A university team needs an autonomous field player for middle-size robot soccer, and builds its own. The robot must find the ball all round and watch high balls ahead. It must drive in any direction, take and hold the ball, and shoot both flat and raised. It plays indoors on carpet, where knocks from robots of equal mass are routine. Students service it between halves, so a person must be able to stop it at once and open it safely soon after.

The maker is a small jobbing machine shop. It has no five-axis milling, and no tool for one part may cost more than 500 euros. Two students assemble each robot with hand tools.

The team already owns the battery packs (22.2 V, 5 Ah, 155 x 50 x 46 mm) and the laptop (300 x 190 x 18 mm, 1.4 kg, with its own cells).

| Need | Target or limit |
|---|---|
| Number a year | 6 |
| Size, every moving part included (league) | 520 x 520 x 800 mm at most |
| Mass, ready to play (league) | 40 kg at most |
| Ball | 220 mm, 0.45 kg |
| Top speed straight ahead | 3.5 m/s |
| Acceleration straight ahead | 4 m/s² |
| Hold the ball while reversing | at 1.5 m/s |
| Ball speed, flat and raised | 6.5 m/s at least |
| Launch angle | flat under 15°, raised over 20° |
| Ready for the next full shot | within 5 s |
| Drive supply | 44.4 V |
| Running time at 500 W average | 15 min, one half |
| Pack change | within 5 min |
| Any high voltage after a stop | under 60 V within 2 min |
| Bought parts and outside work | 10,000 euros a robot |

# The design

**What the ball and the league ask**

Accelerating 40 kg at 4 m/s² takes 160 N at the floor. A ball at 6.5 m/s carries 0.5 x 0.45 x 6.5² = 9.5 J. Its middle is 110 mm above the floor: a push there is flat, and a raised shot must start lower. The 520 mm square has to hold the drives, the kicker and the ball's seat, so the layout starts with what can share the centre line.

**Four driven wheels instead of three**

Omni wheels let the robot move sideways without steering. Three at 120° would save a motor, but only two of them push straight ahead. Each would need 160 / (2 cos 30°) = 92 N, or 5.8 N m on a 62.5 mm radius, and a grip of 0.71. With four, the front axles lie 40° ahead of the cross axis and the rear ones 45° behind it. Each wheel then gives 160 / (2 cos 40° + 2 cos 45°) = 54 N, or 3.4 N m, and needs a grip of 0.55.

A 200 W motor drives each wheel through a 15:1 gearhead and a 2:1 toothed belt. It gives 2.2 N m lasting and 6.5 N m peak, at 508 rpm. The rim runs at 3.3 m/s, which is 3.3 / cos 40° = 4.3 m/s straight ahead.

A motor in line with the wheel would need no belt, but the rear ones would run through the battery bays. The belt lifts the motor 113 mm above the axle, over the packs and the solenoid. The 12 mm shaft runs in two 6001 bearings. At rest, with the outer roller row carrying 98 N 37 mm beyond the nearer bearing, the moment is 3.6 N m and the shaft sees 21 MPa there.

Each wheel has two staggered rows of eight rollers, so one row carries where the other has a gap.

**Drive boxes that hold up the deck**

The base is 7.94 mm aluminium plate and the deck 4.76 mm. The four milled belt boxes fill the 165 mm between them and are screwed to both, so they serve as columns beside four plain posts. Four of the five circuit boards stand on the deck; packs, drivers and capacitors lie below it, where the weight helps against tipping.

**Holding the ball around a kicker**

One roller across the mouth would be simpler, but to touch the ball above its middle it would lie in the path of the kick lever. Two 60 mm wheels on separate arms leave the middle free. Two small omni wheels, 63 mm above the floor, stop the ball 71 mm inside the bumper's front line and still let it roll.

A spring round each arm's damper gives about 61 N on a 30 mm lever, or 11 N at the wheel 169 mm out. With the arm pushed right back, and its own weight added, this nears 20 N. Grip limits the useful torque: 20 N x 0.6 x 0.03 m = 0.36 N m. A 60 W motor through an 8:1 worm gives 0.37 N m at 925 rpm, a tread speed of 2.9 m/s. The worm turns the drive through a right angle, so the motor lies along the arm and not out to the side. The price is an efficiency of about 55%.

The arms lean forward and are turned, but the soles of their brackets are tilted about one axis only, by about 18.5°. They are faced on an angle plate, which a three-axis mill can do.

**One solenoid for two shots**

A plunger that hits the ball directly at 110 mm can only shoot flat. Here it pushes a hanging lever through a short link, 150 mm below the pivot. The lever carries a round nose at the ball's middle and a foot that a servo lifts by 32 mm. With the foot down, the nose strikes first, in line with the link. With it up, the toe gets under the ball when the nose is still about 1 mm away. The servo sits beside the pivot, where it adds little to the swing.

The plunger has 63 mm of travel, of which 39 mm is run-up. At a mean 450 N it reaches the ball with about 17 J, against the 9.5 J needed. Two 2,000 µF capacitors at 400 V hold 0.5 x 0.004 x 400² = 320 J. At about 100 W they refill in 3 to 4 s.

A missed kick leaves 26 J. A butyl ring stops it in about 13 mm with 4.1 kN at the end. The lever is 7075 aluminium; the kick rod and foot are heat-treated 42CrMo4.

**Seeing all round**

Several cameras in a ring would each need a port on the laptop and a calibration. One camera looking up into a hyperbolic mirror sees to the horizon. Three steel fins carry the mirror, and the clear tube has 0.5 mm of end play, so a knock on the top does not load the acrylic. Seen from the axis, each fin hides about 2.3 / 44 rad, or 3°. A second camera, 473 mm up, looks ahead.

**Six robots a year**

The cost aim and the tool limit rule out moulded covers, so these are printed in PA12. Flat pieces are laser-cut from a few stock thicknesses and then drilled in jigs. Skirts and rails are bent from 5052, because it folds without cracking. Most blocks are milled from 6061. One drive unit serves all four corners. Rubber rollers, 384 a year, justify a simple press mould. Motors, gearheads, belts, bearings, drivers and cameras are bought.

**Leads, safety and service**

Most leads from below pass through rubber-edged windows in the deck; those to the cameras climb beside the tower legs. The leads of the moving parts hang in loops at the arm pivots and the kick lever. The stop button stands on the rear hood, within reach from above. It cuts the wheel motors' contactor and the supply of dribblers and kicker. A guard covers the 400 V board, and a neon lamp shows its charge.

Assembly runs upwards: ball supports, solenoid and lever on the base; then dribblers, capacitors, drivers and battery tray; then the drive units, posts, deck and tower; last the bumpers, packs and covers. Two hand knobs free the covers. The packs come out at the back behind a door with four screws.

**Check against the brief**

- Size: width and height met, 512 x 519 x 788 mm with the arms on their stops. Length is not shown: it has less than 1 mm to spare, and a damper 0.3 mm too long uses that up. The dampers need an adjustable stop, and every robot must be measured.
- Mass: to be tested. It is reckoned at 40 kg, right on the limit, so the base plate must be lightened before release and every robot weighed.
- Speed: met, 4.3 m/s ahead at 44.4 V against 3.5 m/s. Along the line in which one wheel rolls, it is only 3.3 m/s.
- Acceleration: the motors suffice; grip on the carpet is to be tested.
- Reversing with the ball: to be tested. About 2.1 m/s of the tread's speed acts fore and aft.
- Ball speed: to be tested; estimated at 7.4 to 8.5 m/s.
- Launch angles: to be tested. The toe's lead of about 1 mm is small: a struck ball gives by more, so the nose will push too. It must be set back, or the toe lengthened.
- Next shot: to be tested; estimated at 3 to 4 s.
- Drive supply: met, two packs in series.
- Running time: met. 500 W for 15 min is 125 Wh, and the drive packs alone hold 222 Wh.
- Pack change: to be tested. Screws and straps are slower than a latch.
- Voltage after a stop: to be tested; estimated under 60 V in one minute. If a capacitor's plug is drawn, only its own bleeder works. One of 150 kΩ would take over nine minutes and miss the limit; the 22 kΩ fitted needs 22,000 x 0.002 x ln(400 / 60) = 83 s. At full charge it gives off 400² / 22,000 = 7.3 W, too much for the closed plastic box round the capacitor, so it is screwed to the base plate and wired straight to the terminals. It is 20 mm wide and 8 mm high, and lies in the 27 mm between the box and the motor drivers, under their leads. A capacitor that is taken out takes its bleeder along, still wired.
- Sight: missed in the three 3° strips, where a ball beyond 0.22 x 44 / 2.3 = 4.2 m can vanish. The fins must be thinner, unless the team lets the robot turn to look, which is still to be asked. How high the front camera sees is to be tested.
- Knocks: to be tested.
- Stopping at once: not shown. The button cuts the drives but does not brake the wheels; the run-out must be measured and, if long, a brake added.
- Hand assembly: not shown. The shop must fit the pressed bearings, bushes and pins.
- Cost: not costed. Quotes are due against the 10,000 euros, and for the roller mould against its 500. Printed covers, stock plate and the repeated drive unit serve it.

Some weak spots stay open. The worm boxes shed their heat only if the ball is held in short spells, whose length must be worked out. Each full shot warms the coil by about 0.8 K, so some 50 without a pause is the limit, which the software must keep. Charging while every dribbler motor stalls draws nearly the 15 A of the fuse, so charging must then be throttled. In a missed kick, about 2.5 kN passes through the nylon fork of the plunger, 2500 / (6 x 11.2) = 37 MPa under the pin; this needs a test first, and a metal fork if the nylon gives.

design.py (build123d, millimetres) builds the pieces and their assembly, and ends with product, the parts list, where each made piece names the folder of its shop programs. Its other words: bodies: what moves as one, the first standing still; joins: how the copies of a body hold; joints: a tree, each at 0 in the pose drawn; stops: copies that meet at the end of a range; loops: pins that close a linkage; couples: gears, screws, belts and cables; rolls: how it runs on the floor; springs: their two ends; cables: drawn only; order: each copy with the way it comes from, and how far; show: about six seconds of the product at work; along: threaded on before the wire is fixed; yearly: how many are made in a year; spec: the ratings, loads, sizes and flows of such a product; drives: what moves each axis; tools: tool points with their payload. Part 1 of 4:

FILE: design.py
"""Middle-size soccer robot: four omni wheels, two worm-geared dribblers, a solenoid kicker and a mirror camera."""

from collections import defaultdict
from functools import cache, partial
from math import acos, asin, atan, atan2, cos, degrees, dist, hypot, pi, radians, sin, sqrt, tan

from build123d import *


# Stock sheet and plate
sheet_19, sheet_23, sheet_30, sheet_34, plate_5, plate_6, plate_8, plate_10 = 1.9, 2.28, 3.04, 3.42, 4.76, 6.35, 7.94, 9.53

# Metric screws: pitch, clearance hole; head diameter, head height and key of ISO 4762, ISO 7380 and ISO 10642
pitch = {2.5: 0.45, 3: 0.5, 4: 0.7, 5: 0.8, 6: 1, 12: 1.75}
clearance = {2.5: 2.9, 3: 3.4, 4: 4.5, 5: 5.5, 6: 6.6}
heads = {"Cap": {3: (5.5, 3, 2.5), 4: (7, 4, 3), 5: (8.5, 5, 4)},
         "Button": {3: (5.7, 1.65, 2), 4: (7.6, 2.2, 2.5), 5: (9.5, 2.75, 3), 6: (10.5, 3.3, 4)},
         "Countersunk": {2.5: (5.6, 1.55, 1.5), 3: (6.72, 1.86, 2), 4: (8.96, 2.48, 2.5), 5: (11.2, 3.1, 3), 6: (13.44, 3.72, 4)},
         "Set": {3: (3, 0, 1.5), 4: (4, 0, 2)}}
standards = {"Cap": "ISO4762", "Button": "ISO7380", "Countersunk": "ISO10642", "Set": "ISO4026"}
bearings = {"6001": (12, 28, 8), "F688": (8, 16, 5), "686": (6, 13, 5), "684": (4, 9, 4)}
seats = {name: round(d - (0.02 if d > 18 else 0.01), 2) for name, (_, d, _) in bearings.items()}  # N7
pin_seats = {d: d - 0.02 for d in (3, 4, 6)}  # for dowels of tolerance m6

# Bumper and chassis
front_y, half_width, nose_half, corner_angle = -252, 256, 168, 54
rear_y, tail_half = 237, 165
bumper_z, pad_t, rail_t, rail_r, mouth_half = (14, 67), 8, plate_5, 7, 105
corner_pad_size, pad_end_r = (130, 36, 2), 4
base_top, base_inset = 37, pad_t + rail_t
base_under = base_top - plate_8
mouth_y, rod_notch = -178, (10, -86)  # the notch runs back for the kick rod's run-up
lug_size, lug_screws, lug_places = (24, 12, 18), [(-7.5, 11), (7.5, 11)], {"front": 138, "side": (-90, 70), "rear": 125}
deck_under = 202
deck_top = deck_under + plate_5
skirt_x, skirt_front, door_half, skirt_top = 229.5, -5, 100, 206
deck_nose = [(52, -70, 4), (58, -108, 4), (122, -108, 8), (126, -154, 6), (141, -168, 6), (skirt_x, -88, 8)]
deck_windows = [((98, 128), (-48, 26)), ((-128, -98), (-48, 26)), ((22, 80), (174, 208)), ((-80, -22), (174, 208))]
window_r, trim_t, trim_lip = 8, 1, 2
post_size, post_holes, post_side_y = (24, 12), [(x, z) for x in (-6, 6) for z in (48, 148)], 20
vent_size, vent_pitch, vent_count = (8, 80), 18, 9

# Drive unit: x across, y up, z outward from the back of the belt box
chassis_y, drive_radius, drive_angles = -11, 171, (-40, -140, 135, 45)
wheel_r = 62.5
box_half, box_depth, box_wall, box_floor = 38, 32, 9, 6
box_y = (base_top - wheel_r, deck_under - wheel_r)
box_feet = [(x, box_y[0], z) for x in (-32, 32) for z in (8, 24)]
box_heads = [(x, box_y[1], 26) for x in (-10, 10)]
lid_t, lid_boss = 8, 2
lid_screws = [(x, y) for x in (-33.5, 33.5) for y in (2, 68, 134)]
lid_dowels = [(-33.5, 18), (33.5, 18)]
motor_y, gearhead_pcd, gearhead_pilot = 113, 35, 28
belt_pitch, belt_width, belt_back, belt_cord, pulley_teeth = 5, 15, 1.7, 0.57, (16, 32)
pulley_z, pulley_screw_z = (8, 24), 28
idler_at, idler_d, idler_hex, idler_hex_z = (17.5, 62), 20, 5, (26.6, 31)
housing_d, housing_length, housing_pilot, housing_pcd = 50, 30, 32, 42
housing_grooves, housing_groove_size = (-24, -19, -14), (1.3, 0.8)
axle_d, axle_z, axle_hex, key_size, key_z = 12, (-27, 55, 75.5), 10, (4, 18), 18
row_z, roller_count, roller_d, roller_length, core_size, roller_pin = (52, 73), 8, 20, 24, (8, 25), (4, 36)
roller_circle = wheel_r - roller_d / 2
disc_r, disc_pcd, hub_d, hub_pilot = 59.5, 58, 68, 24

# Ball support bracket: x away from the ball, y along its face
support_at, support_turn = (94, -225), 35
support_size, support_z, support_guard, support_foot = (20, 28), (17, 167), 10, 45
support_screws = [(10, 23), (10, 38)]
support_wheel_at, support_wheel_size, support_rollers = (12, 63), (50, 11), 16
sensor_screws = [(8, 143), (8, 161)]

# Dribbler: x along the pivot, y to the rear, z up the arm
arm_pivot, arm_lean, arm_yaw, arm_swing = (62, -129, 82), 29, 41, (-7.5, 13)
arm_overrun, arm_buffer, arm_buffer_z, arm_stop_width, arm_stop_screws = 4, (25, 20), 175.5, 20, [(0, 17), (0, 33)]
clevis_turn = degrees(atan(cos(radians(arm_yaw)) * tan(radians(arm_lean))))
clevis_tilt = degrees(asin(sin(radians(arm_yaw)) * sin(radians(arm_lean))))
clevis_half, clevis_gap, clevis_r, clevis_floor, clevis_tail = 18.1, 12.1, 21, -24, 54
clevis_screws = (-8, 36)
knuckle_half, knuckle_r, knuckle_top, arm_half = 11, 19, 48, 10
arm_foot_t, arm_heel, arm_foot_screws, arm_top_screws = 16, 22, [(-5, 1.5), (5, 1.5)], [(-5, -13), (5, -13)]
gearbox_size, gearbox_z, gearbox_lid_t, gearbox_floor = (41, 64), (149, 185), 4, 4
gearbox_room = ((-12.5, 12.5), (-27, 23))
gearbox_screws = [(x, y) for x in (-16.5, 16.5) for y in (-27, 2, 27)]
output_at, worm_y = (-11, 169), 9.3
worm_module, worm_starts, worm_teeth, worm_d, worm_z, worm_wheel_width, backlash = 1.5, 2, 16, 16, (-7, 9), 8, 0.12
lead_angle = asin(worm_starts * worm_module / worm_d)
worm_lead = pi * worm_d * tan(lead_angle)
worm_foot, worm_chamfer, worm_screw_z, worm_wheel_screw_z, dribbler_motor_pcd = -14, 30, -10.5, 8.5, 22
worm_journal, worm_journal_z = 4.004, (14.8, 19.5)  # k5
worm_neck, worm_shoulder = 8.5, (5.5, 0.5)  # the neck screens the bearing from the mesh, and only the shoulder touches its inner ring
tread_d, tread_bore, tread_z, dribbler_hex = 60, 44, (24, 52), (6, 40)
limiter_top, limiter_foot, limiter_seat = (22, 36), (46, -12), 13
limiter_spring = {"wire": 1.6, "outer": 15, "active_coils": 9, "free_length": 61}

# Kicker: the lever's z runs up through its pivot
# Foot down, the rod guide's nose meets the ball at its middle for a flat shot; foot up, the toe gets under it first for a lob
lever_pivot, lever_lean, lever_head_half, lever_head_z = (-152, 260), 3, 16.5, (-23, 12)
rod_y, rod_d, rod_z, foot_z, foot_lift = -4, 10, (-234, -12), -249, 32
toe_y, nose_y, foot_bore, foot_pin_z = -32, -20, 8, foot_z + 6
shelf_z, block_z, yoke_z, guide_z = (-35, -29), (-202, -178), (-93, -82), (-156.5, -145.5)
block_half, block_edge_r, block_holes = 20, 3, [(x, sum(block_z) / 2 + z) for x in (-15, 15) for z in (-6.5, 6.5)]
servo_y, servo_d, servo_length, servo_screw_x, nut_flange_t = 24, 28, 58, 11, 5
yoke_half, yoke_screw_x, guide_screw_x, guide_screw_y = 20.5, 16.5, 11.5, -9.5
link_pin, link_length, fork_reach = (19, -151), 27, (-12, 9)
pivot_shoulder, pivot_thread, bush_bore, bush_length, bush_land = 30, 11, 8.03, 20, 6
coil_z, coil_front, coil_length, coil_plate, sleeve_d = 110, -72, 105, (84, 70), 63.5
coil_rear = coil_front + 2 * plate_10 + coil_length
tie_bars = [(x, z) for x in (-33, 33) for z in (-25, 25)]
plunger_d, bobbin_d, stroke, iron_front = 24.7, 29, (-39, 24), -33
buffer_bore, buffer_d, buffer_length = 36, 56, 40
iron_rear = coil_rear + stroke[1] + buffer_length
return_spring = {"wire": 1.8, "outer": 30, "active_coils": 9, "free_length": 135}
mount_t, mount_z, mount_half, mount_screw_x, pedestal_half = 16, (78, 115), 44, 23, 33
bracket_x, bracket_t, bracket_heel_y = tie_bars[-1][0], 24, coil_front + 10
plunger_stud, stop_tie_rise, stop_buffer, stop_bar_size, coil_lead_z = 24, 38, (25, 15), (25, 20), coil_length - 40
stop_y = iron_rear - stroke[0] + plate_6 + stop_buffer[1]

# Tower and vision head
tower_floor, tower_top_z = 290, (594, 616)
tower_under, beam_top = tower_floor - plate_6, tower_floor + plate_8
tower_plate_edge = [(22, -96, 5), (22, -141, 2), (108, -141, 3), (108, -48, 3), (138, -38, 3), (138, 2, 3), (182, 2, 3), (182, 58, 3)]
tower_windows = [((-100, 100), (10, 30)), ((30, 64), (-94, -76))]
tower_posts, beam_post, knob_x = (96, -94), (135, 46), 218
face_top, face_lean = (-52, 614), 16.5
face_edge = [(36, -325, 5), (41, -347, 1), (149, -347, 1.5), (132, -335, 10), (103, -319, 8), (55, -23, 3), (49, -23, 1), (47, 0, 3)]
face_window = [(52, -250, 5), (56, -277, 2), (74, -277, 2), (38, -62, 3), (23, -62, 3), (17, -23, 3)]
face_slot, face_screws, face_foot = ((62, 78), (-316, -291)), [(x, -8) for x in (-32, 0, 32)], (92, -327)
foot_screw_y = -116
strip_ends, strip_depth, strip_screws = ((51, -26), (98, -314)), 28, (40, 150, 260)
display_y, bezel_size, screen_size, display_screws = -286, (95, 60), (78, 40), [(x, y) for x in (-44, 44) for y in (-25, 25)]
leg_y, leg_width, leg_top_x, leg_lean, leg_hole_z = (36, 56), 32, 42, 10, range(335, 570, 39)
leg_foot_x = leg_top_x + (tower_top_z[0] - beam_top) * tan(radians(leg_lean))
leg_screw_x, guard_x, guard_top, guard_screws = 7, (156, 174, 182), 327, (162, 174)
tube_d, tube_z, fin_r, fin_width, fin_foot, fin_hole, fin_angles = 86, (613, 774.5), 51, 14, 14, 9, (90, 210, 330)
ring_z, top_disc_d, cap_size, mirror_d, mirror_tip = (773, 779), 204, (84, 7), 68, 754.5
mirror_axes = (6.2, 9)  # of its hyperbola: the rim sees the horizon
top_camera_z, top_camera_screws = 602, [(x, y) for x in (-14, 14) for y in (-14, 14)]
hanger_x, hanger_half, hanger_screw_y, hanger_hole, sensor_shelf_z = 26, 28, 15, (0, 570), 519
imu_screws = [(-14, 22), (14, -22)]
front_camera_z, camera_arm_z, front_camera_screws = 473, (494, 502), [(-8, -8), (8, 8)]
main_switch_at, fin_screw_sink = (-52, -40), 3.5

# Covers
cover_inset, cover_wall, cover_r = 8.5, 3, 24
cover_half, cover_front = half_width - cover_inset, front_y + cover_inset
cover_nose = nose_half - cover_inset * tan(radians(corner_angle / 2))
# Each face: a point on it, the heading and the slope
front_faces = [((0, cover_front, 0), -90, 90), ((cover_nose, cover_front, 0), corner_angle - 90, 90), ((cover_half, 0, 0), 0, 90), ((0, 0, tower_floor), 0, 0),
               ((0, cover_front, 262), -90, 13), ((cover_nose, cover_front, 257), corner_angle - 90, 24)]
hood_faces = [((0, rear_y, 0), 90, 90), ((cover_half, 135, 0), 30, 90), ((cover_half, 0, 0), 0, 90), ((0, 0, tower_floor), 0, 0),
              ((0, 28, tower_floor), 90, 5), ((cover_half, 135, 260), 36, 24)]
cover_plan = [(46, -260), (260, -260), (260, -0.3), (140, -0.3), (140, -40, 5), (110, -50, 5), (110, -128, 5), (149, -140, 3), (149, -153, 3), (46, -153)]
cover_mouth, cover_brow = [(40, 40), (mouth_half, 40), (mouth_half, 168, 40), (122, 220, 40), (122, 300), (40, 300)], [(46, -157), (46, -222), (122, -222), (122, -221)]
hood_plan, hood_under, hood_peg = [(184, 0.3), (260, 0.3), (260, 270), (0, 270), (0, 175), (166, 175, 5), (166, 60, 3), (184, 60, 1)], 207, (216, 112)
hood_foot, stop_button_at, turret_d = ((166, 172), (188, 204)), (-60, 207, 299), 44

# Electrics
laptop_size, laptop_at, laptop_tilt = (300, 190, 18), (58, 308), 29
cheek_x, cheek_feet, tray_screws, strap_y = 156, (80, 190), (25, 175), 145
battery_size, battery_x, battery_y, battery_socket_y, battery_stacks = (50, 155, 46), 58, 143, 56, {1: 1, -1: 2}
battery_tray_wall, battery_tray_lip, battery_tray_screws = 2, 6, [(x, y) for x in (-22, 22) for y in (32, 66)]
strap_size, battery_straps = (24, 1.5), {1: "Battery strap", -1: "Long battery strap"}
battery_z = base_top + battery_tray_wall
driver_size, driver_x, driver_rise = (83, 105, 24), 171, 35
driver_screws = [(x, y) for x in (-30, 30) for y in (-48, 48)]
capacitor_size, capacitor_at, capacitor_room, terminal_pitch = (51, 105), (74, -3), 58.5, 22.2
terminal_y = capacitor_size[1] - capacitor_room + 5
capacitor_lead_y = terminal_y - 1.5
capacitor_ears, capacitor_z = [(21, -67.5), (21, 67.5)], capacitor_size[0] / 2 + 3
bleeder_x, bleeder_size = 41, (20, 8)  # low enough to pass under the drivers' leads
standoff_length, board_t, board_margin, plug_height = 10, 1.6, 4, 7
# Size and place on the deck
boards = {"Power board": ((72, 116), (169, -26)), "Kicker board": ((72, 132), (-169, -34)), "Main board": ((110, 72), (0, 88)), "Dribbler board": ((100, 64), (0, -22))}
interface_size = (96, 58)
# Each board's sockets, named for what is plugged in
sockets = {"Power board": {"battery": (-26, 40), "main switch": (-26, 4), "stop button": (-26, -14.5), "dribbler board": (-26, -33.5), "kicker board": (-10, -33.5),
                           "contactor": (6, -45), "stop contact": (22, -45), "main board": (14, 44)},
           "Main board": {"power board": (-32, -30), "interface board": (-4, -30), "inertial sensor": (22, -30), "dribbler board": (49, -10), "drivers": (49, 12), "laptop": (-33, 22)},
           "Dribbler board": {"power board": (43.5, -9), "left dribbler": (-29, -27), "height servo": (-3, -26), "right dribbler": (23, -27), "left ball": (-45, 13), "right ball": (44, 13),
                              "left angle": (-34, 27.5), "right angle": (34, 27.5), "kicker board": (-10, 27.5), "main board": (18, 27.5)},
           "Kicker board": {"power board": (17, -59), "dribbler board": (-18, -59), "coil": (-17, 48), "left capacitor": (1, 48), "right capacitor": (19, 48), "charging resistor": (17, -8.5)},
           "Interface board": {"main board": (-26, -20), "display": (26, -20)}}
contactor_at, fuse_at, resistor_at, ear_pitch = (92, 88), (-60, 150), (-186, 88), 54
shield_wall, shield_height, shield_ears, charged_lamp_at = 2, 46, [(-24, -74), (-24, 74)], (-26.5, -23)

X, Y, Z = Vector(1, 0, 0), Vector(0, 1, 0), Vector(0, 0, 1)
CUT = Mode.SUBTRACT
sides = {"Right": 1, "Left": -1}


# ---------------------------------------------------------------- features

def both(half):
    return -half, half


def mirrored(half):
    """An outline from its right half."""
    return [*half, *[(-x, *rest) for x, *rest in reversed(half)]]


def circle_of(count, pcd, z, start=0):
    return [(pcd / 2 * cos(radians(start + 360 * k / count)), pcd / 2 * sin(radians(start + 360 * k / count)), z) for k in range(count)]


def level(points, z, centre=(0, 0)):
    return [(centre[0] + x, centre[1] + y, z) for x, y in points]


def outline(points, chamfered=False):
    """A face through corners (u, v), or (u, v, size) where the corner is rounded or chamfered."""
    corners, runs, edges = [Vector(*p[:2]) for p in points], [], []
    for k, (corner, point) in enumerate(zip(corners, points)):
        if len(point) == 2:
            runs.append([corner])
            continue
        back, on = (corners[k - 1] - corner).normalized(), (corners[(k + 1) % len(corners)] - corner).normalized()
        half = acos(back.dot(on)) / 2
        reach = point[2] if chamfered else point[2] / tan(half)
        crown = [] if chamfered else [corner + (back + on).normalized() * point[2] * (1 / sin(half) - 1)]
        runs.append([corner + back * reach, *crown, corner + on * reach])
    for run, following in zip(runs, runs[1:] + runs[:1]):
        if len(run) > 1:
            edges.append(Edge.make_three_point_arc(*run) if len(run) == 3 else Edge.make_line(*run))
        if (following[0] - run[-1]).length > 1e-6:
            edges.append(Edge.make_line(run[-1], following[0]))
    return Face(Wire(edges))


def across(axis, at):
    """The sketch plane square to an axis: (y, z) on X, (x, z) on Y, (x, y) on Z."""
    return Plane.YZ.offset(at) if axis is X else Plane.XZ.offset(-at) if axis is Y else Plane.XY.offset(at)


def prism(axis, points, span, mode=Mode.ADD):
    with BuildSketch(across(axis, span[0])) as sketch:
        add(outline(points))
    extrude(sketch.sketch, span[1] - span[0], dir=axis, mode=mode)


def block(x, y, z, radius=0, mode=Mode.ADD, axis=Z):
    """A block between limits, its edges along the axis rounded."""
    u, v, span = (y, z, x) if axis is X else (x, z, y) if axis is Y else (x, y, z)
    prism(axis, [(u[i], v[j], radius)[:3 if radius else 2] for i, j in ((0, 0), (1, 0), (1, 1), (0, 1))], span, mode)


def boss(axis, centres, d, span, mode=Mode.ADD):
    with BuildSketch(across(axis, span[0])) as sketch:
        with Locations(*centres):
            Circle(d / 2)
    extrude(sketch.sketch, span[1] - span[0], dir=axis, mode=mode)


def hexagon(flats, span, mode=Mode.ADD, within=0):
    """A hexagon on Z; with "within", what lies round it in that diameter."""
    with BuildSketch(across(Z, span[0])) as sketch:
        if within:
            Circle(within / 2)
        RegularPolygon(flats / 2, 6, major_radius=False, mode=CUT if within else Mode.ADD)
    extrude(sketch.sketch, span[1] - span[0], dir=Z, mode=mode)


def turned(profile, mode=Mode.ADD):
    """Revolves corners (diameter, z), or (diameter, z, chamfer), about Z."""
    with BuildSketch(Plane.XZ) as sketch:
        add(outline([(d / 2, *rest) for d, *rest in profile], chamfered=True))
    revolve(sketch.sketch, Axis.Z, mode=mode)


def holes(points, way, profile):
    """Holes that open toward "way" at the points, with the profile (diameter, depth)."""
    section = Plane.XZ * outline([(0, 0), *[(d / 2, -depth) for d, depth in profile], *[(0, -profile[-1][1])] * bool(profile[-1][0])])
    with Locations(*[Plane(point, z_dir=way) for point in points]):
        add(Solid.revolve(section, 360, Axis.Z), mode=CUT)


def drilled(points, way, d, depth, blind=False):
    holes(points, way, [(d, 0), (d, depth), *[(0, depth + 0.3 * d)] * blind])


def tapped(points, way, m, depth):
    """A blind thread, drilled three pitches deeper."""
    core, floor = m - pitch[m], depth + 3 * pitch[m]
    holes(points, way, [(m, 0), (m, depth), (core, depth), (core, floor), (0, floor + 0.3 * core)])


def countersunk(points, way, m, depth):
    head = heads["Countersunk"][m][0]
    holes(points, way, [(head, 0), (clearance[m], (head - clearance[m]) / 2), (clearance[m], depth)])


def counterbored(points, way, m, depth, sink):
    head = heads["Cap"][m][0] + 1
    holes(points, way, [(head, 0), (head, sink), (clearance[m], sink), (clearance[m], depth)])


def folded(path, thickness, radius, span):
    """Sheet whose inner face follows the path, which bends to the left at each corner."""
    points = [Vector(*p) for p in path]
    normals = [(b - a).normalized().cross(Z) for a, b in zip(points, points[1:])]
    outer = [p + (m + n) * thickness / (1 + m.dot(n)) for p, m, n in zip(points, normals[:1] + normals, normals + normals[-1:])]
    faces = [[(p.X, p.Y, r)[:3 if 0 < k < len(path) - 1 else 2] for k, p in enumerate(side)] for side, r in ((outer, radius + thickness), (points[::-1], radius))]
    prism(Z, faces[0] + faces[1], span)


def other_hand(piece):
    with BuildPart() as part:
        add(piece)
        mirror(about=Plane.YZ, mode=Mode.REPLACE)
    return part.part


# ---------------------------------------------------------------- places

def octagon(inset):
    """The four right-hand corners of the bumper's outline, set in."""
    end, side, slope = inset * tan(radians(corner_angle / 2)), inset * tan(radians(45 - corner_angle / 2)), tan(radians(corner_angle))
    return [(nose_half - end, front_y + inset), (half_width - inset, front_y + (half_width - nose_half) * slope + side),
            (half_width - inset, rear_y - (half_width - tail_half) * slope - side), (tail_half - end, rear_y - inset)]


def spot(frame, point):
    return tuple((frame * Pos(*point)).position)


def heading(frame, way):
    return tuple((frame * Pos(*way)).position - frame.position)


def facing(point, way):
    return Plane(point, z_dir=way).location


world = Location()
drive_frames = [Pos(0, chassis_y, wheel_r) * Rot(0, 0, angle) * Plane.YZ.offset(drive_radius).location for angle in drive_angles]
support_frames = {s: Pos(s * support_at[0], support_at[1]) * Rot(0, 0, s * support_turn) for s in (1, -1)}
arm_frames = {s: Pos(s * arm_pivot[0], *arm_pivot[1:]) * Rot(arm_lean, 0, 0) * Rot(0, 0, -s * arm_yaw) for s in (1, -1)}
clevis_frames = {s: arm_frames[s] * Rot(-clevis_turn, 0, 0) for s in (1, -1)}
clevis_sole = Pos(0, 0, (base_top - arm_pivot[2]) / cos(radians(clevis_tilt))) * Rot(0, -clevis_tilt, 0)
clevis_bolts = [spot(clevis_sole, (0, y, 0)) for y in clevis_screws]
arm_buffer_places = {s: frame * Rot(-arm_swing[1], 0, 0) * Pos(0, gearbox_size[1] / 2 + arm_buffer[1], arm_buffer_z) for s, frame in arm_frames.items()}
arm_stop_frames = {s: Pos(*spot(place, (0, 0, 0))[:2]) * Rot(0, 0, -degrees(atan2(*heading(place, Y)[:2]))) for s, place in arm_buffer_places.items()}
arm_stop_spots = [spot(frame, p)[:2] for frame in arm_stop_frames.values() for p in arm_stop_screws]
lever_frame = Pos(0, *lever_pivot) * Rot(-lever_lean, 0, 0)
lever_pin = spot(lever_frame, (0, *link_pin))
plunger_pin = (0, lever_pin[1] + sqrt(link_length ** 2 - (coil_z - lever_pin[2]) ** 2), coil_z)
coil_frame = Pos(0, 0, coil_z) * Rot(-90, 0, 0)
face_frame = Pos(0, *face_top) * Rot(90 - face_lean, 0, 0)
face_normal = Vector(heading(face_frame, Z))
interface_place = Pos(0, display_y, -plate_5 - board_t) * Rot(0, 180, 0)
strip_frames = [Pos(s * strip_ends[0][0], strip_ends[0][1], -plate_5) * Rot(0, 0, degrees(atan2(strip_ends[1][1] - strip_ends[0][1], s * (strip_ends[1][0] - strip_ends[0][0])))) for s in (1, -1)]
fin_frames = [Rot(0, 0, angle) * Pos(fin_r, sheet_23 / 2, tower_top_z[1]) * Plane.YZ.location for angle in fin_angles]
fin_height = ring_z[0] - tower_top_z[1]
fin_screws = [spot(frame, (fin_hole, 0, 0))[:2] for frame in fin_frames]
tray_frame = Pos(0, *laptop_at) * Rot(-laptop_tilt, 0, 0)
base_corners = octagon(base_inset)
skirt_corner = (skirt_x, base_corners[2][1] + (base_corners[2][0] - skirt_x) * tan(radians(corner_angle)))
post_frames = [frame for s in (1, -1) for frame in (Pos(s * (skirt_x - post_size[1] / 2), post_side_y, base_top) * Rot(0, 0, -90 * s),
                                                   Pos(s * door_half, base_corners[3][1] - post_size[1] / 2, base_top))]
post_spots = [spot(frame, (0, 0, 0))[:2] for frame in post_frames]
pillar_spots = [(s * x, y) for x, y in (tower_posts, beam_post, (knob_x, 0)) for s in (1, -1)]
leg_mid = sum(leg_y) / 2
leg_top_screws, leg_foot_screws = ([(s * x + k, leg_mid) for s in (1, -1) for k in both(leg_screw_x)] for x in (leg_top_x, leg_foot_x))
guard_spots = [(s * x, leg_mid) for s in (1, -1) for x in guard_screws]
hanger_screws = [(x, y) for x in both(hanger_x) for y in both(hanger_screw_y)]
mount_screws = [(x, coil_front - mount_t / 2) for x in both(mount_screw_x)]
rear_plate_screws = [(x, coil_rear - plate_10 / 2) for x in both(mount_screw_x)]
stop_screws = [(x, stop_y + stop_bar_size[1] / 2) for x in both(6)]
battery_frames = {(s, tier): Pos(s * (battery_x - battery_size[2] / 2), battery_y, battery_z + (tier + 0.5) * battery_size[0]) * Rot(0, 90 * s, 0)
                  for s, count in battery_stacks.items() for tier in range(count)}
terminals = [(x, terminal_y, capacitor_z) for x in both(terminal_pitch / 2)]
capacitor_frames = {s: Pos(s * capacitor_at[0], capacitor_at[1], base_top) * Rot(0, 0, 90 - 90 * s) for s in (1, -1)}
capacitor_screws = [spot(frame, p)[:2] for frame in capacitor_frames.values() for p in capacitor_ears]
bleeder_frames = {s: frame * Pos(bleeder_x, 0) * Rot(0, 0, 90) for s, frame in capacitor_frames.items()}
bleeder_screws = [spot(frame, (x, 0, 0))[:2] for frame in bleeder_frames.values() for x in both(ear_pitch / 2)]
shield_screws = [p[:2] for p in level(shield_ears, 0, boards["Kicker board"][1])]
lug_frames = {s: [Pos(s * x, y, base_top) * Rot(0, 0, turn) * Pos(0, -lug_size[1] / 2)
                  for x, y, turn in ((lug_places["front"], base_corners[0][1], 180), *[(base_corners[1][0], y, -90 * s) for y in lug_places["side"]], (lug_places["rear"], base_corners[3][1], 0))]
              for s in (1, -1)}
lug_spots = {s: [spot(frame, (0, 0, 0))[:2] for frame in frames] for s, frames in lug_frames.items()}
driver_spots = [(s * driver_x + x, chassis_y + y) for s in (1, -1) for x, y in driver_screws]
ear_screws = [(x, y + k) for x, y in (contactor_at, resistor_at) for k in both(ear_pitch / 2)] + [(fuse_at[0] + k, fuse_at[1]) for k in both(ear_pitch / 2)]
ethernet_place = Pos(*boards["Main board"][1], deck_top + standoff_length + board_t) * Pos(*sockets["Main board"]["laptop"])
cheek_screws = [(x, y) for x in both(cheek_x) for y in cheek_feet]

# Folded pieces: inner path, thickness, bend radius, width
rail_fold = ([(mouth_half + 1, base_corners[0][1]), *base_corners, (0.5, base_corners[3][1])], rail_t, rail_r, bumper_z)
pad_fold = ([(mouth_half - 2, front_y + pad_t), *octagon(pad_t), (0.5, rear_y - pad_t)], pad_t, rail_r + rail_t, both((bumper_z[1] - bumper_z[0]) / 2))
skirt_fold = ([(skirt_x, skirt_front), skirt_corner, base_corners[3], (door_half + 0.3, base_corners[3][1])], sheet_19, 2, (bumper_z[1] + 0.5, skirt_top))
fin_fold = ([(fin_foot, fin_height - sheet_23), (0, fin_height - sheet_23), (0, sheet_23), (fin_foot, sheet_23)], sheet_23, 2.5, both(fin_width / 2))
laptop_tray_fold = ([(0, 0), (laptop_size[1] + 2, 0), (laptop_size[1] + 2, 12)], sheet_19, 2, both(cheek_x + 7))


def rail_holes(lug):
    return [spot(lug, (x, lug_size[1] / 2 + rail_t, z)) for x, z in lug_screws], heading(lug, Y)


def board_holes(size):
    return [(x, y) for x in both(size[0] / 2 - board_margin) for y in both(size[1] / 2 - board_margin)]


def behind_face(z):
    """Where the back of the tower's front plate lies at a height."""
    return face_top[0] + plate_5 / cos(radians(face_lean)) + (z - face_top[1]) * tan(radians(face_lean)), z


def lever_angle(travel):
    """How far the lever's link pin stands ahead of the plumb line at a travel of the plunger."""
    ahead, below, arm = lever_pivot[0] - plunger_pin[1] + travel, lever_pivot[1] - coil_z, hypot(*link_pin)
    return degrees(atan2(ahead, below) + acos((arm ** 2 + ahead ** 2 + below ** 2 - link_length ** 2) / (2 * arm * hypot(ahead, below))))


def limiter_length(angle):
    return dist(spot(Rot(-angle, 0, 0), (0, *limiter_top)), spot(Rot(-clevis_turn, 0, 0), (0, *limiter_foot)))


# ---------------------------------------------------------------- chassis

@cache
def make_base_plate():
    with BuildPart() as part:
        through = (base_under, base_top)
        prism(Z, mirrored([(x, y, rail_r + 1) for x, y in base_corners]), through)
        half = support_size[1] / 2 + 0.5
        cheek = [spot(support_frames[1], p)[:2] for p in ((-20, -half), (support_size[0] + 0.5, -half), (support_size[0] + 0.5, half), (0, half),
                                                           (0, (mouth_y - support_at[1]) / cos(radians(support_turn))))]
        prism(Z, mirrored([*cheek[:4], (*cheek[4], 12), (rod_notch[0], mouth_y, 2), (*rod_notch, 4)]), through, CUT)
        for frame in drive_frames:
            well = mirrored([(19, 4, 4), (19, 28, 4)]), mirrored([(60, 39, 4), (60, 110)])
            for opening in well:
                prism(Z, [(*spot(frame, (x, 0, z))[:2], *r) for x, z, *r in opening], through, CUT)
        bolts = [spot(frame, p)[:2] for frame in drive_frames for p in box_feet] + post_spots + rear_plate_screws + mount_screws
        for s in (1, -1):
            bolts += [spot(support_frames[s], (s * x, y))[:2] for x, y in support_screws] + [spot(clevis_frames[s], p)[:2] for p in clevis_bolts]
            for x in both(battery_size[2] / 2 + 4):
                block([s * battery_x + x + k for k in both(4)], (battery_y - 16, battery_y + 16), through, 3, CUT)
        boss(Z, bolts, clearance[5], through, CUT)
        boss(Z, capacitor_screws + bleeder_screws + driver_spots + [(x, battery_y + y) for x, y in battery_tray_screws], 4, through, CUT)
        boss(Z, lug_spots[1] + lug_spots[-1], 6.2, through, CUT)
    return part.part


@cache
def make_right_bumper_rail():
    with BuildPart() as part:
        folded(*rail_fold)
        for lug in lug_frames[1]:
            countersunk(*rail_holes(lug), 4, rail_t)
    return part.part


@cache
def make_left_bumper_rail():
    return other_hand(make_right_bumper_rail())


@cache
def make_rail_lug():
    """Screwed from under the base, so that a rail comes off with its pad on."""
    with BuildPart() as part:
        block(both(lug_size[0] / 2), both(lug_size[1] / 2), (0, lug_size[2]))
        tapped([(0, 0, 0)], -Z, 5, 11)
        boss(Y, lug_screws, 4, both(lug_size[1] / 2), CUT)
    return part.part


@cache
def make_bumper_pad():
    with BuildPart() as part:
        folded(*pad_fold)
        fillet(part.edges().filter_by(Axis.Y).filter_by_position(Axis.X, mouth_half - 3, mouth_half), pad_end_r)
    return part.part


@cache
def make_corner_pad():
    with BuildPart() as part:
        length, height, thickness = corner_pad_size
        block(both(length / 2), (0, height), (0, thickness), 2)
    return part.part


@cache
def make_deck():
    with BuildPart() as part:
        through = (deck_under, deck_top)
        prism(Z, mirrored([*deck_nose, (*skirt_corner, 6), (*base_corners[3], 6)]), through)
        for x, y in deck_windows:
            block(x, y, through, window_r, CUT)
        boss(Z, [spot(frame, p)[:2] for frame in drive_frames for p in box_heads] + post_spots + pillar_spots + [(x, bracket_heel_y) for x in both(bracket_x)], clearance[5], through, CUT)
        boss(Z, stop_screws, 4.8, through, CUT)
        boss(Z, mirrored([hood_peg]), 8.5, through, CUT)
        boss(Z, ear_screws + shield_screws, 4, through, CUT)
        boss(Z, [p[:2] for size, at in boards.values() for p in level(board_holes(size), 0, at)], 3, through, CUT)
        countersunk(level(cheek_screws, deck_under), -Z, 4, plate_5)
        countersunk(level(arm_stop_spots, deck_under), -Z, 5, plate_5)
    return part.part


@cache
def make_deck_post():
    with BuildPart() as part:
        height = deck_under - base_top
        block(both(post_size[0] / 2), both(post_size[1] / 2), (0, height))
        tapped([(0, 0, 0)], -Z, 5, 13)
        tapped([(0, 0, height)], Z, 5, 13)
        boss(Y, post_holes, 4, both(post_size[1] / 2), CUT)
    return part.part


@cache
def make_pillar():
    with BuildPart() as part:
        height = tower_under - deck_top
        turned([(0, 0), (16, 0, 0.5), (16, height, 0.5), (0, height)])
        tapped([(0, 0, 0)], -Z, 5, 13)
        tapped([(0, 0, height)], Z, 5, 13)
    return part.part


# ---------------------------------------------------------------- covers

def cover_body(faces, inset):
    """The solid inside the faces, with every edge rounded."""
    with BuildPart() as part:
        Box(900, 900, 900)
        for point, toward, slope in faces:
            split(bisect_by=Plane(point, z_dir=heading(Rot(0, 0, toward) * Rot(0, slope, 0), Z)).offset(-cover_r), keep=Keep.BOTTOM)
        offset(amount=cover_r - inset, kind=Kind.ARC)
    return part.part


@cache
def make_right_cover():
    skin, room = cover_body(front_faces, 0), cover_body(front_faces, cover_wall)
    with BuildPart() as part:
        add(skin)
        add(room, mode=CUT)
        prism(Z, cover_plan, (bumper_z[1] + 0.3, 300), Mode.INTERSECT)
        prism(Y, cover_mouth, (-270, cover_brow[3][1]), CUT)
        prism(Z, cover_brow, (240, 300), CUT)
        # Tongues inside the rail, a rib against the deck and a seat on the pillar
        side, front = base_corners[1][0] - 0.3, base_corners[0][1] + 0.3
        side_wall, front_wall = cover_half - cover_wall + 0.8, cover_front + cover_wall - 0.8
        prism(Y, [(side - 3, 61), (side, 61), (side, 69), (side_wall, 69), (side_wall, 86), (side - 3, 80)], (-70, -40))
        prism(X, [(front + 3, 61), (front, 61), (front, 69), (front_wall, 69), (front_wall, 86), (front + 3, 80)], (128, 148))
        prism(Y, [(skirt_x + 0.4, 198), (side_wall, 180), (side_wall, 230), (skirt_x + 0.4, 212)], (-57, -54))
        block((knob_x - 10, knob_x + 8), (-20, -0.3), (tower_under, tower_floor - 1))
        boss(Z, [(knob_x, 0)], 6, (tower_under, tower_floor), CUT)
    return part.part


@cache
def make_left_cover():
    return other_hand(make_right_cover())


@cache
def make_rear_hood():
    skin, room = cover_body(hood_faces, 0), cover_body(hood_faces, cover_wall)
    with BuildPart() as hollow:
        add(room)
        block(hood_foot[0], (hood_foot[1][0], rear_y), (hood_under, tower_floor), mode=CUT)  # leaves the rib over each foot
    with BuildPart() as turret:  # holds the stop button clear of the tower, where a palm reaches it from above
        boss(Z, [stop_button_at[:2]], turret_d, (hood_under, stop_button_at[2]))
        fillet(turret.edges().group_by(Axis.Z)[-1], 2)
        add(cover_body(hood_faces, cover_wall / 2), mode=CUT)
    with BuildPart() as part:
        add(skin)
        add(hollow.part, mode=CUT)
        prism(Z, hood_plan, (hood_under, 300), Mode.INTERSECT)
        block((knob_x - 10, knob_x + 8), (0.3, 20), (tower_under, tower_floor - 1))
        prism(Y, [(hood_peg[0] - 6, hood_under), (cover_half - 2, hood_under), (cover_half - 2, hood_under + 18), (hood_peg[0] - 6, hood_under + 4)], (hood_peg[1] - 5, hood_peg[1] + 5))
        boss(Z, [hood_peg], 7.5, (deck_under + 1, hood_under))
        block(*hood_foot, (deck_top, hood_under))
        boss(Z, [(knob_x, 0)], 6, (tower_under, tower_floor), CUT)
        mirror(about=Plane.YZ)
        add(turret.part)
        holes([stop_button_at], Z, [(22.3, 0), (22.3, plate_5), (turret_d - 2 * cover_wall, plate_5), (turret_d - 2 * cover_wall, 40)])  # IEC 60947-5-1 mounting hole
    return part.part


@cache
def make_cover_clamp():
    with BuildPart() as part:
        block(both(10), both(22), (0, sheet_30), 4)
        boss(Z, [(0, 0)], clearance[5], (0, sheet_30), CUT)
    return part.part


@cache
def make_cover_knob():
    with BuildPart() as part:
        turned([(0, -19), (5, -19, 0.6), (5, -2), (3.8, -2), (3.8, 0), (10, 0), (10, 10), (22, 10, 0.8), (22, 17, 0.8), (0, 17)])
    return part.part


@cache
def make_right_skirt():
    with BuildPart() as part:
        folded(*skirt_fold)
        for frame in post_frames[:2]:
            drilled([spot(frame, (x, post_size[1] / 2 + sheet_19, z)) for x, z in post_holes if x > 0], heading(frame, Y), 5, sheet_19)
    return part.part


@cache
def make_left_skirt():
    return other_hand(make_right_skirt())


@cache
def make_battery_door():
    with BuildPart() as part:
        block(both(door_half - 0.3), skirt_fold[3], (0, sheet_19), 3)
        boss(Z, [(s * (door_half + x), base_top + z) for s in (1, -1) for x, z in post_holes if x < 0], 5, (0, sheet_19), CUT)
        with BuildSketch():
            with Locations((0, sum(skirt_fold[3]) / 2)), GridLocations(vent_pitch, 0, vent_count, 1):
                SlotOverall(vent_size[1], vent_size[0], rotation=90)
        extrude(amount=sheet_19, mode=CUT)
    return part.part


# ---------------------------------------------------------------- wheel drives

@cache
def make_belt_box():
    with BuildPart() as part:
        room = box_half - box_wall
        block(both(box_half), box_y, (0, box_depth))
        prism(Z, mirrored([(17, box_y[0] - 5), (17, -23, 3), (room, -7, 14), (room, box_y[1] - 8, 8)]), (box_floor, box_depth), CUT)
        boss(Z, [(0, 0)], housing_pilot, (0, box_floor), CUT)
        boss(Z, [(0, motor_y)], gearhead_pilot, (0, 2.2), CUT)
        boss(Z, [(0, motor_y)], 20, (0, box_floor), CUT)
        with BuildSketch():
            with Locations((idler_at[0] + 0.5, idler_at[1])):
                SlotOverall(11, 5.6)
        extrude(amount=box_floor, mode=CUT)
        countersunk(circle_of(3, housing_pcd, box_floor, 90) + [(x, motor_y + y, z) for x, y, z in circle_of(4, gearhead_pcd, box_floor, 45)], Z, 4, box_floor)
        tapped(level(lid_screws, box_depth), Z, 3, 9)
        drilled(level(lid_dowels, box_depth), Z, pin_seats[3], 6, blind=True)
        tapped(box_feet, -Y, 5, 10)
        drilled(box_heads, Y, 5, 8)
        drilled([(0, box_y[1], pulley_screw_z)], Y, 4.5, 8)
    return part.part


@cache
def make_belt_box_lid():
    with BuildPart() as part:
        block(both(box_half), box_y, (0, lid_t))
        for x in ((-27, -3), (3, 27)):
            block(x, (26, box_y[1] - 8), (3, lid_t), 7, CUT)
        boss(Z, [(0, 0)], 38, (lid_t, lid_t + lid_boss))
        boss(Z, [(0, 0)], seats["6001"], (0, lid_t), CUT)
        boss(Z, [(0, 0)], 22, (0, lid_t + lid_boss), CUT)
        countersunk(level(lid_screws, lid_t), Z, 3, lid_t)
        boss(Z, lid_dowels[:1], 3.02, (0, lid_t), CUT)
        with BuildSketch():
            with Locations(lid_dowels[1]):
                SlotOverall(4, 3.02)
        extrude(amount=lid_t, mode=CUT)
    return part.part


@cache
def make_bearing_housing():
    """The inner bearing floats: it passes a relief and slides into its H7 seat by hand. The one in the lid locates the shaft."""
    with BuildPart() as part:
        (_, seat, width), pilot, floor = bearings["6001"], housing_pilot - 0.04, axle_z[0] - 0.3
        turned([(22, -housing_length), (housing_d, -housing_length, 5), (housing_d, 0, 0.3), (pilot, 0), (pilot, 4, 0.5), (seat + 0.6, 4, 0.4), (seat + 0.6, floor + width + 2),
                (seat, floor + width + 1), (seat, floor), (22, floor)])
        wide, root = housing_groove_size[0], housing_d - 2 * housing_groove_size[1]
        for z in housing_grooves:
            turned([(root, z), (housing_d, z), (housing_d, z + wide), (root, z + wide)], CUT)
        tapped(circle_of(3, housing_pcd, 0, 90), Z, 4, 8)
    return part.part


@cache
def make_wheel_shaft():
    with BuildPart() as part:
        turned([(0, axle_z[0] - 2.5), (15.5, axle_z[0] - 2.5, 0.5), (15.5, axle_z[0]), (axle_d, axle_z[0]), (axle_d, axle_z[2], 0.8), (0, axle_z[2])])
        hexagon(axle_hex - 0.05, axle_z[1:], CUT, within=14)
        block(both(key_size[0] / 2), (3.5, 7), (key_z - key_size[1] / 2, key_z + key_size[1] / 2), key_size[0] / 2, CUT, Y)  # DIN 6885 keyway
        tapped([(0, 0, axle_z[2])], Z, 5, 12)
    return part.part


@cache
def make_shaft_spacer():
    with BuildPart() as part:
        start = axle_z[0] + bearings["6001"][2]
        turned([(12.2, start), (15.5, start, 0.3), (15.5, pulley_z[0], 0.3), (12.2, pulley_z[0])])
    return part.part


@cache
def make_idler_pin():
    with BuildPart() as part:
        top = pulley_z[1] + 0.1
        turned([(0, -8), (5, -8, 0.6), (5, box_floor), (11, box_floor), (11, 7.4), (8, 7.4), (8, pulley_z[0]), (6, pulley_z[0]),
                (6, top), (5, top), (5, top + 0.8), (6, top + 0.8), (6, idler_hex_z[1], 0.4), (0, idler_hex_z[1])])  # groove for DIN 6799 size 5
        hexagon(idler_hex, idler_hex_z, CUT, within=8)  # a socket holds it while its nut is turned
    return part.part


@cache
def make_idler():
    with BuildPart() as part:
        seat, width, (low, high) = seats["686"], bearings["686"][2], pulley_z
        turned([(seat, low, 0.4), (idler_d, low, 0.4), (idler_d, high, 0.4), (seat, high, 0.4), (seat, high - width), (11, high - width), (11, low + width), (seat, low + width)])
    return part.part


@cache
def make_wheel_hub():
    with BuildPart() as part:
        nose, inner, outer, end, pilot = box_depth + lid_t, row_z[0] + sheet_34, row_z[1] - sheet_34, axle_z[2] + 1, hub_pilot - 0.05
        turned([(12.1, nose), (16.5, nose, 0.3), (16.5, nose + 7), (pilot, nose + 7, 0.5), (pilot, inner), (hub_d, inner, 0.5), (hub_d, outer, 0.5), (pilot, outer), (pilot, end, 0.5),
                (0, end), (0, axle_z[1] + 1), (12.1, axle_z[1] + 1)])
        hexagon(axle_hex, (axle_z[1], end), CUT)
        drilled(circle_of(4, disc_pcd, outer) + circle_of(4, disc_pcd, outer, 180 / roller_count), Z, 4, outer - inner)
    return part.part


@cache
def make_wheel_disc():
    """Two discs, face to face, shut the roller pins in their grooves."""
    with BuildPart() as part:
        with BuildSketch():
            Circle(disc_r)
            Circle(hub_pilot / 2, mode=CUT)
            with PolarLocations(roller_circle, roller_count):
                RectangleRounded(roller_d + 2, core_size[1] + 0.6, 2, mode=CUT)
            with PolarLocations(disc_pcd / 2, 4):
                Circle(clearance[4] / 2, mode=CUT)
        extrude(amount=-sheet_34)
        with BuildSketch():
            with PolarLocations(roller_circle, roller_count):
                RectangleRounded(roller_pin[0] + 0.04, roller_pin[1] + 3, 1.7)
        extrude(amount=-roller_pin[0] / 2, mode=CUT)
    return part.part


@cache
def make_roller():
    """A ribbed barrel whose flank lies on the wheel's circle."""
    with BuildPart() as part:
        with BuildSketch(Plane.XZ):
            with Locations((-roller_circle, 0)):
                Circle(wheel_r)
            with Locations((core_size[0] / 2, 0)):
                Rectangle(roller_d, roller_length, align=(Align.MIN, Align.CENTER), mode=Mode.INTERSECT)
            with Locations((-roller_circle, 0)), PolarLocations(wheel_r + 0.2, 3, -5.5, 16.5):
                Circle(0.8, mode=CUT)
        revolve(axis=Axis.Z)
    return part.part


@cache
def make_roller_core():
    with BuildPart() as part:
        d, half = core_size[0], core_size[1] / 2
        turned([(roller_pin[0] + 0.1, -half), (d, -half), (d, half), (roller_pin[0] + 0.1, half)])
    return part.part


def pulley_tip(teeth):
    return teeth * belt_pitch / pi - 2 * belt_cord


def pulley_rim(teeth):
    """HTD 5M teeth."""
    with BuildSketch(across(Z, pulley_z[0])) as sketch:
        Circle(pulley_tip(teeth) / 2)
        with PolarLocations(pulley_tip(teeth) / 2 - 0.6, teeth):
            Circle(1.6, mode=CUT)
    extrude(sketch.sketch, pulley_z[1] - pulley_z[0])


@cache
def make_wheel_pulley():
    with BuildPart() as part:
        pulley_rim(pulley_teeth[1])
        turned([(0, pulley_z[1]), (32, pulley_z[1]), (32, box_depth - 2), (16.5, box_depth - 2), (16.5, box_depth), (0, box_depth)])
        boss(Z, [(0, 0)], axle_d, (pulley_z[0], box_depth), CUT)
        block(both(key_size[0] / 2), (0, 7.8), (pulley_z[0], box_depth), mode=CUT)
    return part.part


@cache
def make_motor_pulley():
    with BuildPart() as part:
        pulley_rim(pulley_teeth[0])
        boss(Z, [(0, 0)], 30, (pulley_z[0] - 1, pulley_z[0]))
        turned([(0, pulley_z[1]), (30, pulley_z[1]), (30, pulley_z[1] + 1), (21, pulley_z[1] + 1), (21, box_depth - 1), (0, box_depth - 1)])
        boss(Z, [(0, 0)], 12, (0, box_depth), CUT)
        drilled([(0, 10.5, pulley_screw_z)], Y, 4, 6)
    return part.part


@cache
def make_belt():
    # The belt's back, round both pulleys and under the idler, without its teeth
    wheels = [(Vector(0, 0), pulley_tip(pulley_teeth[1]) / 2), (Vector(*idler_at), -idler_d / 2 - belt_back), (Vector(0, motor_y), pulley_tip(pulley_teeth[0]) / 2)]
    normals = [(b - a).normalized().rotate(Axis.Z, -degrees(acos((r - s) / (b - a).length))) for (a, r), (b, s) in zip(wheels, wheels[1:] + wheels[:1])]
    with BuildPart() as part:
        with BuildSketch(across(Z, (sum(pulley_z) - belt_width) / 2)):
            for grown, mode in ((belt_back, Mode.ADD), (0, CUT)):
                with BuildLine():
                    for k, (centre, r) in enumerate(wheels):
                        following, s = wheels[(k + 1) % 3]
                        TangentArc(centre + normals[k - 1] * (r + grown), centre + normals[k] * (r + grown), tangent=Z.cross(normals[k - 1]))
                        Line(centre + normals[k] * (r + grown), following + normals[k] * (s + grown))
                make_face(mode=mode)
        extrude(amount=belt_width, dir=Z)
    return part.part


@cache
def make_gearhead():
    with BuildPart() as part:
        turned([(0, -55), (42, -55, 2), (42, 0, 0.5), (gearhead_pilot - 0.04, 0), (gearhead_pilot - 0.04, 2), (12.1, 2), (12.1, -20), (0, -20)])
        drilled(circle_of(4, gearhead_pcd, 0, 45), Z, 4, 10)
    return part.part


@cache
def make_gearhead_shaft():
    with BuildPart() as part:
        turned([(0, -20), (12, -20), (12, 31, 0.5), (0, 31)])
        block(both(6), (5, 7), (20, 31), mode=CUT)
    return part.part


@cache
def make_drive_motor():
    with BuildPart() as part:
        turned([(0, -119), (30, -119, 0.5), (30, -55), (0, -55)])
    return part.part


@cache
def make_drive_encoder():
    with BuildPart() as part:
        block(both(15), (-26, 15), (-137, -119), 12)
    return part.part

# ---------------------------------------------------------------- ball supports and dribblers

@cache
def make_right_support_bracket():
    with BuildPart() as part:
        half, (bottom, top) = support_size[1] / 2, support_z
        prism(X, [(-half, bottom), (support_foot, bottom), (support_foot, base_under), (half, base_under), (half, top), (-half, top, 12)], (-support_guard, support_size[0]))
        prism(Y, [(-support_guard, 68), (0, 80, 7), (0, top), (-support_guard, top)], both(half), CUT)
        block((-support_guard, support_size[0]), both(6), (support_wheel_at[1] - 29, support_wheel_at[1] + 29), 5, CUT, X)
        boss(Y, [support_wheel_at], pin_seats[6], both(half), CUT)
        boss(Z, support_screws, 5, (bottom, base_under), CUT)
        tapped([(x, half, z) for x, z in sensor_screws], Y, 3, 8)
    return part.part


@cache
def make_left_support_bracket():
    return other_hand(make_right_support_bracket())


@cache
def make_support_rollers():
    with BuildPart() as part:
        ring = support_wheel_size[0] - 8
        turned([(ring - 2, -1), (ring + 2, -1), (ring + 2, 1), (ring - 2, 1)])
        with PolarLocations(ring / 2, support_rollers):
            Cylinder(4, 3, rotation=(90, 0, 0))
    return part.part


@cache
def make_support_wheel():
    with BuildPart() as part:
        d, half = support_wheel_size[0], support_wheel_size[1] / 2
        turned([(6.1, -half), (d - 2, -half, 1), (d - 2, half, 1), (6.1, half)])
        turned([(d - 10, -1), (d - 6, -1), (d - 6, 1), (d - 10, 1)], CUT)
        with PolarLocations(d / 2 - 4, support_rollers):
            Box(8.4, 3.6, 8.6, mode=CUT)
    return part.part


@cache
def make_ball_sensor():
    with BuildPart() as part:
        block(both(6), (0, 10), both(15), 1.5)
        boss(Y, [(0, z) for z in both((sensor_screws[1][1] - sensor_screws[0][1]) / 2)], clearance[3], (0, 10), CUT)
        boss(X, [(5, -3), (5, 3)], 4.5, (-7, -6))
    return part.part


@cache
def make_right_arm_clevis():
    with BuildPart() as part:
        prism(X, [(-clevis_r, -70), (clevis_tail, -70), (clevis_tail, -6, 7), (9, clevis_r, clevis_r), (-clevis_r, clevis_r, clevis_r)], both(clevis_half))
        split(bisect_by=Plane(clevis_sole), keep=Keep.TOP)
        block(both(clevis_gap), (-clevis_r, clevis_tail), (clevis_floor, clevis_r), mode=CUT)
        boss(X, [(0, 0)], 10, both(clevis_half), CUT)
        boss(X, [limiter_foot], pin_seats[4], both(clevis_half), CUT)
        boss(X, [(y, 0) for y in both(14)], 3, (-clevis_half, -clevis_gap), CUT)
        tapped(clevis_bolts, heading(clevis_sole, -Z), 5, 10)
    return part.part


@cache
def make_left_arm_clevis():
    return other_hand(make_right_arm_clevis())


@cache
def make_arm_knuckle():
    with BuildPart() as part:
        r, (eye_y, eye_z) = knuckle_r, limiter_top
        prism(X, [(-r, -r, r), (r, -r, r), (r, 7, r), (arm_half, 18, 12), (arm_half, eye_z - 6, 5), (eye_y + 6, eye_z - 6, 6), (eye_y + 6, knuckle_top, 6),
                  (-arm_half, knuckle_top), (-arm_half, 18, 12), (-r, 7, r)], both(knuckle_half))
        block(both(3.5), (eye_y - 9, eye_y + 6), (eye_z - 12, knuckle_top), mode=CUT)
        boss(X, [(0, 0)], 8, both(knuckle_half), CUT)
        boss(X, [limiter_top], pin_seats[4], both(knuckle_half), CUT)
        holes([(0, r, 0)], Y, [(5.5, 0), (5.5, 7), (4, 7), (4, r - 3)])
        tapped(level(arm_foot_screws, knuckle_top), Z, 4, 11)
    return part.part


@cache
def make_arm_pin():
    with BuildPart() as part:
        turned([(0, -clevis_half + 3), (6.1, -clevis_half + 3), (6.1, -clevis_half), (7.96, -clevis_half, 0.3), (7.96, clevis_half + 0.2), (11, clevis_half + 0.2),
                (11, clevis_half + 2.5, 0.6), (0, clevis_half + 2.5)])
        block(both(4), (-5, -3), both(4), mode=CUT)
    return part.part


@cache
def make_dribbler_arm():
    with BuildPart() as part:
        foot = knuckle_top + arm_foot_t
        prism(X, [(-arm_half, knuckle_top), (arm_heel, knuckle_top), (arm_heel, knuckle_top + 6, 2), (8, foot, 5), (-8, foot, 5), (-8, gearbox_z[0]), (-18, gearbox_z[0]), (-18, foot - 2, 12)], both(arm_half))
        boss(Z, arm_foot_screws, clearance[4], (knuckle_top, foot), CUT)
        tapped(level(arm_top_screws, gearbox_z[0]), Z, 4, 10)
    return part.part


@cache
def make_arm_stop():
    """Its buffer meets the worm housing behind the wheel, so that a hard ball loads neither the arm nor the damper."""
    seat = arm_stop_frames[1].inverse() * arm_buffer_places[1]
    middle, way = seat.position, Vector(heading(seat, Y))
    low, high = (tuple(middle + X.cross(way) * k)[1:] for k in both(arm_buffer[0] / 2))
    (_, front), (_, rear) = arm_stop_screws
    with BuildPart() as part:
        prism(X, [(front - 7, deck_top), (rear + 11, deck_top), (rear + 11, deck_top + 14, 5), (high[0] + 20, high[1], 5), (*high, 1), (*low, 5)], both(arm_stop_width / 2))
        tapped([middle], -way, 6, 14)
        tapped(level(arm_stop_screws, deck_top), -Z, 5, 13)
    return part.part


@cache
def make_worm_housing():
    with BuildPart() as part:
        floor = gearbox_z[0] + gearbox_floor
        block(both(gearbox_size[0] / 2), both(gearbox_size[1] / 2), gearbox_z, 1)
        block(*gearbox_room, (floor, gearbox_z[1]), 5.5, CUT)
        boss(X, [output_at], seats["F688"], both(gearbox_size[0] / 2), CUT)
        boss(Z, [(0, worm_y)], 13, (gearbox_z[0], floor), CUT)
        countersunk([(x, worm_y + y, z) for x, y, z in circle_of(4, dribbler_motor_pcd, floor, 45)], Z, 2.5, gearbox_floor)
        countersunk(level(arm_top_screws, floor), Z, 4, gearbox_floor)
        tapped(level(gearbox_screws, gearbox_z[1]), Z, 2.5, 7)
        drilled([(0, gearbox_size[1] / 2, output_at[1] + worm_screw_z)], Y, 4, gearbox_size[1] / 2 - gearbox_room[1][1])  # for the key and for grease; a screw plugs it
    return part.part


@cache
def make_worm_housing_lid():
    """Its H7 seat slides over the worm's bearing by hand, and leaves it 0.2 of end play."""
    with BuildPart() as part:
        block(both(gearbox_size[0] / 2), both(gearbox_size[1] / 2), (0, gearbox_lid_t), 1)
        block(*[(low + 0.04, high - 0.04) for low, high in gearbox_room], (-1, 0), 6)
        boss(Z, [(0, worm_y)], bearings["684"][1], (-1, 3), CUT)
        boss(Z, [(0, worm_y)], 7, (3, gearbox_lid_t), CUT)
        countersunk(level(gearbox_screws, gearbox_lid_t), Z, 2.5, gearbox_lid_t)
    return part.part


@cache
def make_worm():
    tip, root = worm_d / 2 + worm_module, worm_d / 2 - 1.25 * worm_module
    flank = tan(radians(20)) / cos(lead_angle)

    def edge(r, start, hand):
        width = worm_lead / worm_starts / 4 - backlash / 2 - (r - worm_d / 2) * flank
        return Vector(r, 0).rotate(Axis.Z, 360 * (start / worm_starts + (worm_z[0] + hand * width) / worm_lead))

    radii = [root + (tip - root) * k / 6 for k in range(7)]
    with BuildPart() as part:
        with BuildSketch(across(Z, worm_z[0]), mode=Mode.PRIVATE) as section:
            with BuildLine():
                for start in range(worm_starts):
                    Spline([edge(r, start, -1) for r in radii])
                    RadiusArc(edge(tip, start, -1), edge(tip, start, 1), -tip)
                    Spline([edge(r, start, 1) for r in reversed(radii)])
                    RadiusArc(edge(root, start, 1), edge(root, start + 1, -1), -root)
            make_face()
        length = worm_z[1] - worm_z[0]
        add(Solid.extrude_linear_with_rotation(section.sketch.face(), (0, 0, worm_z[0]), (0, 0, length), 360 * length / worm_lead))
        for z, way in zip(worm_z, (1, -1)):  # chamfers take the feather edges off the threads
            turned([(2 * root + 0.4, z), (2 * root + 0.4, z - way), (2 * tip + 2, z - way), (2 * tip + 2, z + way * (tip - root + 0.8) * tan(radians(worm_chamfer)))], mode=CUT)
        turned([(0, worm_foot), (12, worm_foot, 0.4), (12, worm_z[0]), (0, worm_z[0])])
        (shoulder, rise), (seat, end) = worm_shoulder, worm_journal_z
        turned([(0, worm_z[1]), (worm_neck, worm_z[1]), (worm_neck, seat - rise, 0.3), (shoulder, seat - rise), (shoulder, seat), (worm_journal, seat), (worm_journal, end, 0.4), (0, end)])
        drilled([(0, 0, worm_foot)], -Z, 4, 11, blind=True)
        drilled([(0, 6, worm_screw_z)], Y, 3, 5)
    return part.part


@cache
def make_worm_wheel():
    # Hobbed straight across, without a throat
    radius, pressure = worm_teeth * worm_module / cos(lead_angle) / 2, atan(tan(radians(20)) / cos(lead_angle))
    base, tip, root = radius * cos(pressure), radius + worm_module, radius - 1.25 * worm_module
    twist = degrees(worm_wheel_width * tan(lead_angle) / radius)

    def edge(r, tooth, hand):
        roll = acos(min(base / r, 1))
        half = pi / 2 / worm_teeth - backlash / 2 / radius + tan(pressure) - pressure - tan(roll) + roll
        return Vector(r, 0).rotate(Axis.Z, 360 * tooth / worm_teeth + hand * degrees(half) - twist / 2)

    radii = [base + (tip - base) * (k / 4) ** 1.5 for k in range(5)]
    with BuildPart() as part:
        with BuildSketch(across(Z, -worm_wheel_width / 2), mode=Mode.PRIVATE) as section:
            with BuildLine():
                for tooth in range(worm_teeth):
                    Line(edge(root, tooth, -1), edge(base, tooth, -1))
                    Spline([edge(r, tooth, -1) for r in radii])
                    Line(edge(tip, tooth, -1), edge(tip, tooth, 1))
                    Spline([edge(r, tooth, 1) for r in reversed(radii)])
                    Polyline(edge(base, tooth, 1), edge(root, tooth, 1), edge(root, tooth + 1, -1))
            make_face()
        add(Solid.extrude_linear_with_rotation(section.sketch.face(), (0, 0, -worm_wheel_width / 2), (0, 0, worm_wheel_width), twist))
        turned([(0, worm_wheel_width / 2), (16, worm_wheel_width / 2), (16, 12, 0.4), (0, 12)])
        boss(Z, [(0, 0)], 8, (-worm_wheel_width / 2, 12), CUT)
        drilled([(0, 8, worm_wheel_screw_z)], Y, 3, 5)
    return part.part


@cache
def make_dribbler_shaft():
    with BuildPart() as part:
        head, end = -gearbox_size[0] / 2 - 1, tread_z[1] - 0.5
        turned([(0, head - 2), (10, head - 2, 0.4), (10, head), (7.99, head), (7.99, dribbler_hex[1], 0.35), (6.7, dribbler_hex[1]), (6.7, end, 0.5), (0, end)])
        hexagon(dribbler_hex[0] - 0.05, (dribbler_hex[1], end), CUT, within=10)
        block(both(4), (3.2, 5), (worm_wheel_screw_z - 3.5, worm_wheel_screw_z + 3.5), mode=CUT)
        tapped([(0, 0, end)], Z, 3, 8)
    return part.part


@cache
def make_dribbler_hub():
    with BuildPart() as part:
        nose = gearbox_size[0] / 2 + 1.2
        turned([(8.1, nose), (10.4, nose), (10.4, tread_z[0]), (tread_bore, tread_z[0], 0.5), (tread_bore, tread_z[1], 0.5), (0, tread_z[1]), (0, dribbler_hex[1]), (8.1, dribbler_hex[1])])
        hexagon(dribbler_hex[0], (dribbler_hex[1], tread_z[1]), CUT)
    return part.part


@cache
def make_dribbler_tread():
    with BuildPart() as part:
        (inner, outer), r = tread_z, tread_d / 2
        with BuildSketch(Plane.XZ):
            add(outline([(tread_bore / 2, inner), (r - 3, inner, 2), (r, inner + 8, 12), (r, outer - 8, 12), (r - 4, outer, 2), (tread_bore / 2, outer)]))
        revolve(axis=Axis.Z)
    return part.part


@cache
def make_dribbler_motor():
    with BuildPart() as part:
        turned([(0, -79), (26, -79, 1), (26, -68), (30, -68, 0.5), (30, 0, 0.5), (12.97, 0), (12.97, 2), (4.06, 2), (4.06, -20), (0, -20)])
        drilled(circle_of(4, dribbler_motor_pcd, 0, 45), Z, 2.5, 7)
    return part.part
